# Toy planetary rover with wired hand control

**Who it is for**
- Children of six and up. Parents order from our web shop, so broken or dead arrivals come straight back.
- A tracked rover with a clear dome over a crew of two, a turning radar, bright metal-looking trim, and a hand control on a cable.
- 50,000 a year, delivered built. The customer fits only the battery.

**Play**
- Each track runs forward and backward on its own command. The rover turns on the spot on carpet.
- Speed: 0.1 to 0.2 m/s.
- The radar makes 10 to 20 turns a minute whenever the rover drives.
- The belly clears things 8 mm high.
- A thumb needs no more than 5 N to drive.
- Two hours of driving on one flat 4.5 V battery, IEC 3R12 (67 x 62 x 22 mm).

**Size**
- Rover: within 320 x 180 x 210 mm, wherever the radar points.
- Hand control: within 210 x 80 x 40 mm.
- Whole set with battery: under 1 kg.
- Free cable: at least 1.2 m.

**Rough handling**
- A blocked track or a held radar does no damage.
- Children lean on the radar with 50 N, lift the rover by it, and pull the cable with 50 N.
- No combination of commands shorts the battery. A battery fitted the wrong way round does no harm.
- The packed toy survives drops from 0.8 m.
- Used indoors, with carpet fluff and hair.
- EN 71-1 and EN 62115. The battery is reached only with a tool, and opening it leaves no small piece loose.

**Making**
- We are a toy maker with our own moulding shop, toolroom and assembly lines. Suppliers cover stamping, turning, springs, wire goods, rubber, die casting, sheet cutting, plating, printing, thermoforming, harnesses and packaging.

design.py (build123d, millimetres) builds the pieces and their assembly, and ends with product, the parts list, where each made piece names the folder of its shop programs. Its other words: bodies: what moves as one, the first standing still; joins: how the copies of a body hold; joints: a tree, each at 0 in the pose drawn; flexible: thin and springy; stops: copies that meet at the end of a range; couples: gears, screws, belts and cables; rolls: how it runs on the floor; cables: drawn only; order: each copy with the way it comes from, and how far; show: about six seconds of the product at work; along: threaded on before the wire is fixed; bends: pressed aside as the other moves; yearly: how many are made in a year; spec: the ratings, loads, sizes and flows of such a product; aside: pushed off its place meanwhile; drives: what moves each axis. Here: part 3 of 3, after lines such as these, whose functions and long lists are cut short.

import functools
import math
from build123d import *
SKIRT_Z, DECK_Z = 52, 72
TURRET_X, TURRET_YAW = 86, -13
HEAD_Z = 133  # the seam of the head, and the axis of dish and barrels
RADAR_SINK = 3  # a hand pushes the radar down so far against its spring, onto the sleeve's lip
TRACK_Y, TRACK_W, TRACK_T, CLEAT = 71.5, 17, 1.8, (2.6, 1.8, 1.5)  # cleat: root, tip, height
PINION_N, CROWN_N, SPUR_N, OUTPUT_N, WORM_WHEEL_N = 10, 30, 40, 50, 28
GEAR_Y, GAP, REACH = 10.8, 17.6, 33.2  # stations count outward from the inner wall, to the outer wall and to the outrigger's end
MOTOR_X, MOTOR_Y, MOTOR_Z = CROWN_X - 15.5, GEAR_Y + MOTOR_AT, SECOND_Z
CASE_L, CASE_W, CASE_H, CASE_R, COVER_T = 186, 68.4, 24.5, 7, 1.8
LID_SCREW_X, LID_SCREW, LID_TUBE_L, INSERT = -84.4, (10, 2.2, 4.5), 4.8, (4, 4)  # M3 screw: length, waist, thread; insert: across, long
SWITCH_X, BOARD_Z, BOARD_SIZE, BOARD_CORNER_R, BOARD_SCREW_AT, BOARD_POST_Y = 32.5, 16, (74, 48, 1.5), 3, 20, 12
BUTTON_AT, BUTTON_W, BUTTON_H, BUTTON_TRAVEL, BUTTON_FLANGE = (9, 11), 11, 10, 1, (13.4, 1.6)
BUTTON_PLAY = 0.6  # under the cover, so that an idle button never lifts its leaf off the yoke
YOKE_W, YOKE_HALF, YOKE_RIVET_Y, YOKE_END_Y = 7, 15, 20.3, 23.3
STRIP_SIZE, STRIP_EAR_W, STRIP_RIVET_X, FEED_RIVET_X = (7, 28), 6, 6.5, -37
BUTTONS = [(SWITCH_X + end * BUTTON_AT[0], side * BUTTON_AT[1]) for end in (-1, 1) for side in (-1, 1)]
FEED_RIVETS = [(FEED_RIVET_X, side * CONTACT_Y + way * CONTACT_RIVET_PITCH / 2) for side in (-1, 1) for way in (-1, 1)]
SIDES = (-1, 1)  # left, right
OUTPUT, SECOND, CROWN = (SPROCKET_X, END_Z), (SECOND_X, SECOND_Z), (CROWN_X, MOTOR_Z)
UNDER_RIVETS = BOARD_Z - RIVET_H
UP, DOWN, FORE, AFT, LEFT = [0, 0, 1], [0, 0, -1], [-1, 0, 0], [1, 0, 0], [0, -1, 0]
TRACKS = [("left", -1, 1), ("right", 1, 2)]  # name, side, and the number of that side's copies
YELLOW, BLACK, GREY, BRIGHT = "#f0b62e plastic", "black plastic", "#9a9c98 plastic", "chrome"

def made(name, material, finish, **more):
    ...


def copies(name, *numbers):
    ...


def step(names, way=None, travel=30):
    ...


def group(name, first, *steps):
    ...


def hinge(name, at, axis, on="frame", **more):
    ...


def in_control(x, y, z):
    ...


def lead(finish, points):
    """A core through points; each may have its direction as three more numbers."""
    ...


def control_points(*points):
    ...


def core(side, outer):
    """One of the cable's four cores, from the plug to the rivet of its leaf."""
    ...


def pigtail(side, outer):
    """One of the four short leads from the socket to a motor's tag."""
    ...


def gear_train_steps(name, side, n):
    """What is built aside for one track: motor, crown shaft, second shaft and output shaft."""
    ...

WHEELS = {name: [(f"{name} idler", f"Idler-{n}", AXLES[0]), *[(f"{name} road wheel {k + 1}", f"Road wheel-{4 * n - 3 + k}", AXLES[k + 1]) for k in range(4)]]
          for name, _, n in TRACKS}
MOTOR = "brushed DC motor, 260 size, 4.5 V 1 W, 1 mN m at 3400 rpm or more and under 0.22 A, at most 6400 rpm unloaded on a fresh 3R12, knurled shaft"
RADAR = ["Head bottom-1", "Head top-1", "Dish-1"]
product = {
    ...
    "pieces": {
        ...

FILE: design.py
        **made("Gearbox case", "acetal (POM)", GREY), **made("Gearbox lid", "acetal (POM)", GREY), **made("Bush", "brass C360", "brass"),
        **made("Pinion", "brass C360", "brass"), **made("Worm", "brass C360", "brass"),
        **made("Crown gear", "acetal (POM)", "white plastic"), **made("Spur gear", "PA6", "#e8dcb4 plastic"),
        **made("Output gear", "acetal (POM)", "white plastic"), **made("Clutch collar", "PA6", "#e8dcb4 plastic"),
        **made("Gear shaft", "cold-heading steel C10C", "zinc steel"), **made("Worm shaft", "cold-heading steel C10C", "zinc steel"),
        **made("Output shaft", "cold-heading steel C10C", "zinc steel"),
        **made("Clutch spring", "spring steel", "steel"), **made("Cable clamp", "ABS", GREY),
        **made("Control case", "HIPS", YELLOW), **made("Control cover", "HIPS", YELLOW), **made("Battery lid", "HIPS", YELLOW),
        **made("Button", "HIPS", "#a3261a plastic"),
        **made("Contact plate", "phenolic laminate", "#7a4a22 plastic"), **made("Leaf", "stainless spring steel 301", "nickel", flexible=True),
        **made("Contact yoke", "brass C260", "brass"), **made("Contact strip", "brass C260", "brass"),
        **made("Battery contact", "brass C260", "brass"),
        "Screw": {"bought": "TAPPING 2.9x9.5"},
        "Lid screw": {"bought": "captive pan head screw M3x10 with waisted shank, DIN 7964", "finish": "zinc steel", "material": "steel", "grams": 0.7,
                      "threads": [{"male": True, "d": 3, "pitch": 0.5, "from": [0, 0, LID_SCREW[2] - LID_SCREW[0]], "to": [0, 0, -LID_SCREW[0]]}]},
        "Insert": {"bought": "INSERT M3x4", "finish": "brass"},
        "Washer": {"bought": "ISO7089 M3", "finish": "blackened steel"},
        "Push nut": {"bought": "push-on retaining ring for a 3 mm shaft, 8 x 0.25, holds 200 N", "finish": "blackened steel", "material": "spring steel",
                     "grams": 0.08, "flexible": True},
        "Clip": {"bought": "E-clip 2.5, GOST 11648", "finish": "blackened steel", "material": "spring steel", "grams": 0.09, "flexible": True},
        "Leaf rivet": {"bought": "RIVET 2x1.75", "finish": "brass"}, "Contact rivet": {"bought": "RIVET 2x2", "finish": "brass"},
        "Motor": {"bought": MOTOR, "finish": "zinc steel", "material": "steel", "grams": 27},
        "Motor shaft": {"bought": MOTOR, "finish": "steel", "material": "steel", "grams": 0.9},
        "Capacitor": {"bought": "ceramic disc capacitor 100 nF 50 V", "finish": "#c8782a plastic", "material": "ceramic", "grams": 0.3},
        "Fuse": {"bought": "resettable PTC fuse 0.9 A 30 V, radial", "finish": "#d8b820 plastic", "material": "epoxy", "grams": 0.3},
        "Plug": {"bought": "keyed crimp plug, 4 poles at 2 mm, 2 A", "finish": "white plastic", "material": "PA6", "grams": 0.3},
        "Socket": {"bought": "keyed panel socket, 4 poles at 2 mm, 2 A, with leads", "finish": "white plastic", "material": "PA6", "grams": 1},
        "Grommet": {"bought": "rubber grommet 6 x 11 for a wall of 1.8", "finish": "black rubber", "material": "rubber", "grams": 0.4},
        "Battery": {"bought": "flat battery 3R12 4.5 V 2000 mAh", "finish": "#2a56a0 paint", "material": "zinc", "grams": 110},
    },
    "bodies": {
        "frame": ["Tub-1"],
        **{f"{name} track": [f"{piece}-{n}" for piece in ("Sprocket", "Output shaft", "Clutch collar", "Output gear", "Clutch spring", "Washer", "Clip")]
           for name, _, n in TRACKS},
        "left second": ["Spur gear-1", "Gear shaft-3"], "right second": ["Spur gear-2", "Worm shaft-1", "Worm-1"],
        **{f"{name} crown": [f"Crown gear-{n}", f"Gear shaft-{n}"] for name, _, n in TRACKS},
        **{f"{name} rotor": [f"Motor shaft-{n}", f"Pinion-{n}"] for name, _, n in TRACKS},
        **{body: [copy] for wheels in WHEELS.values() for body, copy, _ in wheels},
        "turret": ["Turret shaft-1", "Worm wheel-1", "Clip-3", "Clip-4", "Washer-3", "Washer-4", "Radar spring-1"],
        "radar slip": [*RADAR, "Radar cap-1"],
        **{f"button {n}": [f"Button-{n}"] for n in range(1, 5)},
    },
    # "glue" is solvent cement, on faces that the plating leaves bare. Every plastic or brass hub is pressed on a knurl.
    "joins": [
        ["Dome-1", "Hull-1", "snap"],
        *[[f"Clip-{k + 1}", shaft, "snap"] for k, shaft in enumerate(("Output shaft-1", "Output shaft-2", "Turret shaft-1", "Turret shaft-1"))],
        *[[copy, "Hull-1", "glue"] for copy in ("Deck plate-1", "Panel-1", "Panel-2", "Tail lens-1", "Tail lens-2", "Cockpit-1", "Pedestal-1",
                                                "Bright ring-1")],
        *[[copy, "Cockpit-1", "glue"] for copy in ("Screen-1", "Cosmonaut-1", "Cosmonaut-2")],
        ["Head top-1", "Head bottom-1", "glue"], ["Dish-1", "Head bottom-1", "glue"], ["Radar cap-1", "Head top-1", "glue"],
        *[[f"Push nut-{k + 1}", f"Axle-{k % 5 + 1}", "snap"] for k in range(10)],
        *[[f"{a}-{n}", f"{b}-{n}", "press"] for a, b in (("Pinion", "Motor shaft"), ("Crown gear", "Gear shaft"), ("Clutch collar", "Output shaft"),
                                                         ("Sprocket", "Output shaft")) for n in (1, 2)],
        ["Spur gear-1", "Gear shaft-3", "press"], ["Spur gear-2", "Worm shaft-1", "press"], ["Worm-1", "Worm shaft-1", "press"],
        ["Worm wheel-1", "Turret shaft-1", "press"],
        *[[f"Capacitor-{n}", f"Motor-{n}", "solder"] for n in (1, 2)], *[["Fuse-1", rivet, "solder"] for rivet in copies("Contact rivet", 3, 8)],
        ["Insert-1", "Control case-1", "press"], ["Plug-1", "Socket-1", "press"],
    ],
    "joints": [
        *[hinge(f"{name} {shaft}", [x, side * (GEAR_Y + GAP / 2), z], LEFT)
          for name, side, _ in TRACKS for shaft, (x, z) in (("track", OUTPUT), ("second", SECOND), ("crown", CROWN))],
        *[hinge(f"{name} rotor", [MOTOR_X, side * MOTOR_Y, MOTOR_Z], AFT) for name, side, _ in TRACKS],
        *[hinge(body, [x, side * TRACK_Y, z], LEFT) for name, side, _ in TRACKS for body, _, (x, z) in WHEELS[name]],
        hinge("turret", [TURRET_X, 0, DECK_Z], UP),
        # The spring stands on the lower clip and presses the head up against the upper one; the grooves fix its force, and nothing is set.
        hinge("radar slip", [TURRET_X, 0, HEAD_Z], UP, on="turret", holds_by=["Radar spring-1", "Head bottom-1"]),
        *[{"name": f"button {k + 1}", "type": "slide", "on": "frame", "moves": f"button {k + 1}", "at": list(in_control(x, y, CASE_H)), "axis": DOWN,
           "range": [-BUTTON_PLAY, BUTTON_TRAVEL]} for k, (x, y) in enumerate(BUTTONS)],
    ],
    "stops": [{"joint": f"button {n}", "at": at, "between": [f"Button-{n}", other]}
              for n in range(1, 5) for at, other in ((-BUTTON_PLAY, "Control cover-1"), (BUTTON_TRAVEL, "Contact plate-1"))],
    "bends": [[f"Leaf-{n}", f"Button-{n}"] for n in range(1, 5)],
    "couples": [
        *[{"follows": f"{name} second", "drive": f"{name} track", "ratio": -OUTPUT_N / PINION_N, "between": [f"Spur gear-{n}", f"Output gear-{n}"]}
          for name, _, n in TRACKS],
        *[{"follows": f"{name} crown", "drive": f"{name} second", "ratio": -SPUR_N / PINION_N, "between": [f"Crown gear-{n}", f"Spur gear-{n}"]}
          for name, _, n in TRACKS],
        *[{"follows": f"{name} rotor", "drive": f"{name} crown", "ratio": -side * CROWN_N / PINION_N, "between": [f"Pinion-{n}", f"Crown gear-{n}"]}
          for name, side, n in TRACKS],
        {"follows": "turret", "drive": "right second", "ratio": -1 / WORM_WHEEL_N, "between": ["Worm wheel-1", "Worm-1"]},
        *[{"follows": body, "drive": f"{name} track", "between": [copy, f"Sprocket-{n}"], "belt": f"Track-{n}"}
          for name, _, n in TRACKS for body, copy, _ in WHEELS[name]],
    ],
    # 1 mN m through 60:1 at 60 %; the clutch limits the peak. The radar has no motor of its own.
    "drives": [{"joint": f"{name} track", "by": [f"Motor-{n}", f"Motor shaft-{n}"], "rated": 0.036, "peak": 0.05, "speed": 340} for name, _, n in TRACKS],
    "rolls": {"along": FORE, "wheels": [[f"{name} track", f"Sprocket-{n}"] for name, _, n in TRACKS]},
    # Plus: battery contact 2, fuse (holds 0.9 A, both leads on rivets), contact strip. Minus: battery contact 1, black lead, contact yoke.
    # A battery that is put in the other way up only reverses the driving.
    # Each motor tag has its own leaf, 0.2 mm2 core and pole of the plug (2 A): leaves 2 and 4 for the left motor, 1 and 3 for the right.
    # A leaf rests on minus and its button puts it on plus, so releasing the buttons stops and brakes the motors.
    # A 100 nF capacitor lies across each motor. There is no board, encoder or sensor.
    "cables": [
        *[core(side, outer) for side in SIDES for outer in (0, 1)],
        *[pigtail(side, outer) for side in SIDES for outer in (0, 1)],
        lead("black plastic", control_points((SWITCH_X + FEED_RIVET_X, FEED_RIVETS[0][1], UNDER_RIVETS, 0.6, 0, -1), (SWITCH_X - 18, -YOKE_RIVET_Y, 8, *AFT),
                                             (SWITCH_X, -YOKE_RIVET_Y, UNDER_RIVETS, 0.6, 0, 1))),
    ],
    # All soldering is done on the bench: socket and capacitors to the motors; fuse, black lead and cable to the riveted contact plate.
    # Both grommets are on the cable before it is soldered, and the plug passes their holes. The cable is laid in the tub before the gearbox.
    # Each clamp lies in the open, and is screwed down on the laid cable. Gearbox and hand control are tried apart, and then plugged together.
    "order": [
        *[item for name, side, n in TRACKS for item in gear_train_steps(name, side, n)],
        group("upright", "Turret shaft-1", step("Worm wheel-1", DOWN, 20)),
        group("gearbox", "Gearbox case-1", step("@left train", UP), step("@right train", UP), step("@upright", UP), step("Socket-1", UP),
              step("Gearbox lid-1", UP, 125)),
        group("cabin", "Cockpit-1", step(["Screen-1", "Cosmonaut-1", "Cosmonaut-2"], UP)),
        group("top", "Hull-1", step(["Deck plate-1", "Panel-1", "Panel-2", "Bright ring-1"], UP), step("Pedestal-1", UP), step(copies("Tail lens", 1, 2), AFT),
              step("@cabin", UP), step("Dome-1", UP, 50)),
        group("radar", "Head bottom-1", step("Head top-1", UP), step("Dish-1", [-math.cos(math.radians(TURRET_YAW)), -math.sin(math.radians(TURRET_YAW)), 0])),
        group("switch", "Contact plate-1", step(["Contact strip-1", *copies("Battery contact", 1, 2)], UP), step(copies("Leaf", 1, 2, 3, 4), UP),
              step("Contact yoke-1", UP), step(copies("Leaf rivet", *range(1, 9)) + copies("Contact rivet", *range(1, 10)), UP), step("Fuse-1", DOWN)),
        group("keys", "Control cover-1", step(copies("Button", 1, 2, 3, 4), DOWN)),
        group("control", "Control case-1", step("Insert-1", UP), step("Grommet-2", FORE), step("@switch", UP), step(copies("Screw", 13, 14), UP),
              step("Cable clamp-2", UP), step(copies("Screw", 11, 12), UP), step("@keys", UP), step(copies("Screw", 15, 16, 17, 18), UP), step("Battery-1", UP),
              {"put": ["Battery lid-1"], "path": [[3.2, 0, 0], [0, 0, 20]]}, step("Lid screw-1", UP)),
        step("Tub-1"), step("Grommet-1", AFT), step("@gearbox", UP, 60), step(copies("Screw", 5, 6, 7, 8), UP, 40),
        step("Plug-1", FORE, 10), step("Cable clamp-1", UP, 50), step(copies("Screw", 9, 10), UP, 50),
        step(copies("Axle", 1, 2, 3, 4, 5), LEFT, 170),
        *[step([f"Sprocket-{n}", *[copy for _, copy, _ in WHEELS[name]]], [0, side, 0], 40) for name, side, n in TRACKS],
        *[step(copies("Push nut", *range(5 * n - 4, 5 * n + 1)), [0, side, 0], 10) for _, side, n in TRACKS],
        step("@top", UP, 110), step(copies("Screw", 1, 2), UP), step(copies("Screw", 3, 4), DOWN, 40),
        step("Clip-3", AFT, 20), step("Washer-3", UP, 50), step("Radar spring-1", UP, 50), step("@radar", UP, 90), step("Washer-4", UP, 15),
        # the radar is pushed down until the groove stands above the cup, and rises round the clip
        {**step("Clip-4", AFT, 20), "aside": {copy: [0, 0, 0.2 - RADAR_SINK] for copy in [*RADAR, "Washer-4"]}},
        step("Radar cap-1", UP),
        *[step(f"Track-{n}", [0, side, 0]) for _, side, n in TRACKS],
        step("@control", UP),
    ],
    "show": [
        {"move": {"button 1": BUTTON_TRAVEL, "button 2": BUTTON_TRAVEL}, "seconds": 0.3},
        {"move": {"roll": 350}, "seconds": 3.6, "steady": True},
        {"move": {"button 1": 0, "button 2": 0, "button 3": BUTTON_TRAVEL, "button 4": BUTTON_TRAVEL}, "seconds": 0.4},
        {"move": {"roll": 0}, "seconds": 3.6, "steady": True},
        {"move": {"button 3": 0, "button 4": 0}, "seconds": 0.3},
    ],
    # The mass is an estimate: 550 g for the rover, 220 g for the hand control with its battery
    "spec": {"grams": 770, "volts": 4.5, "watts": 2},
}
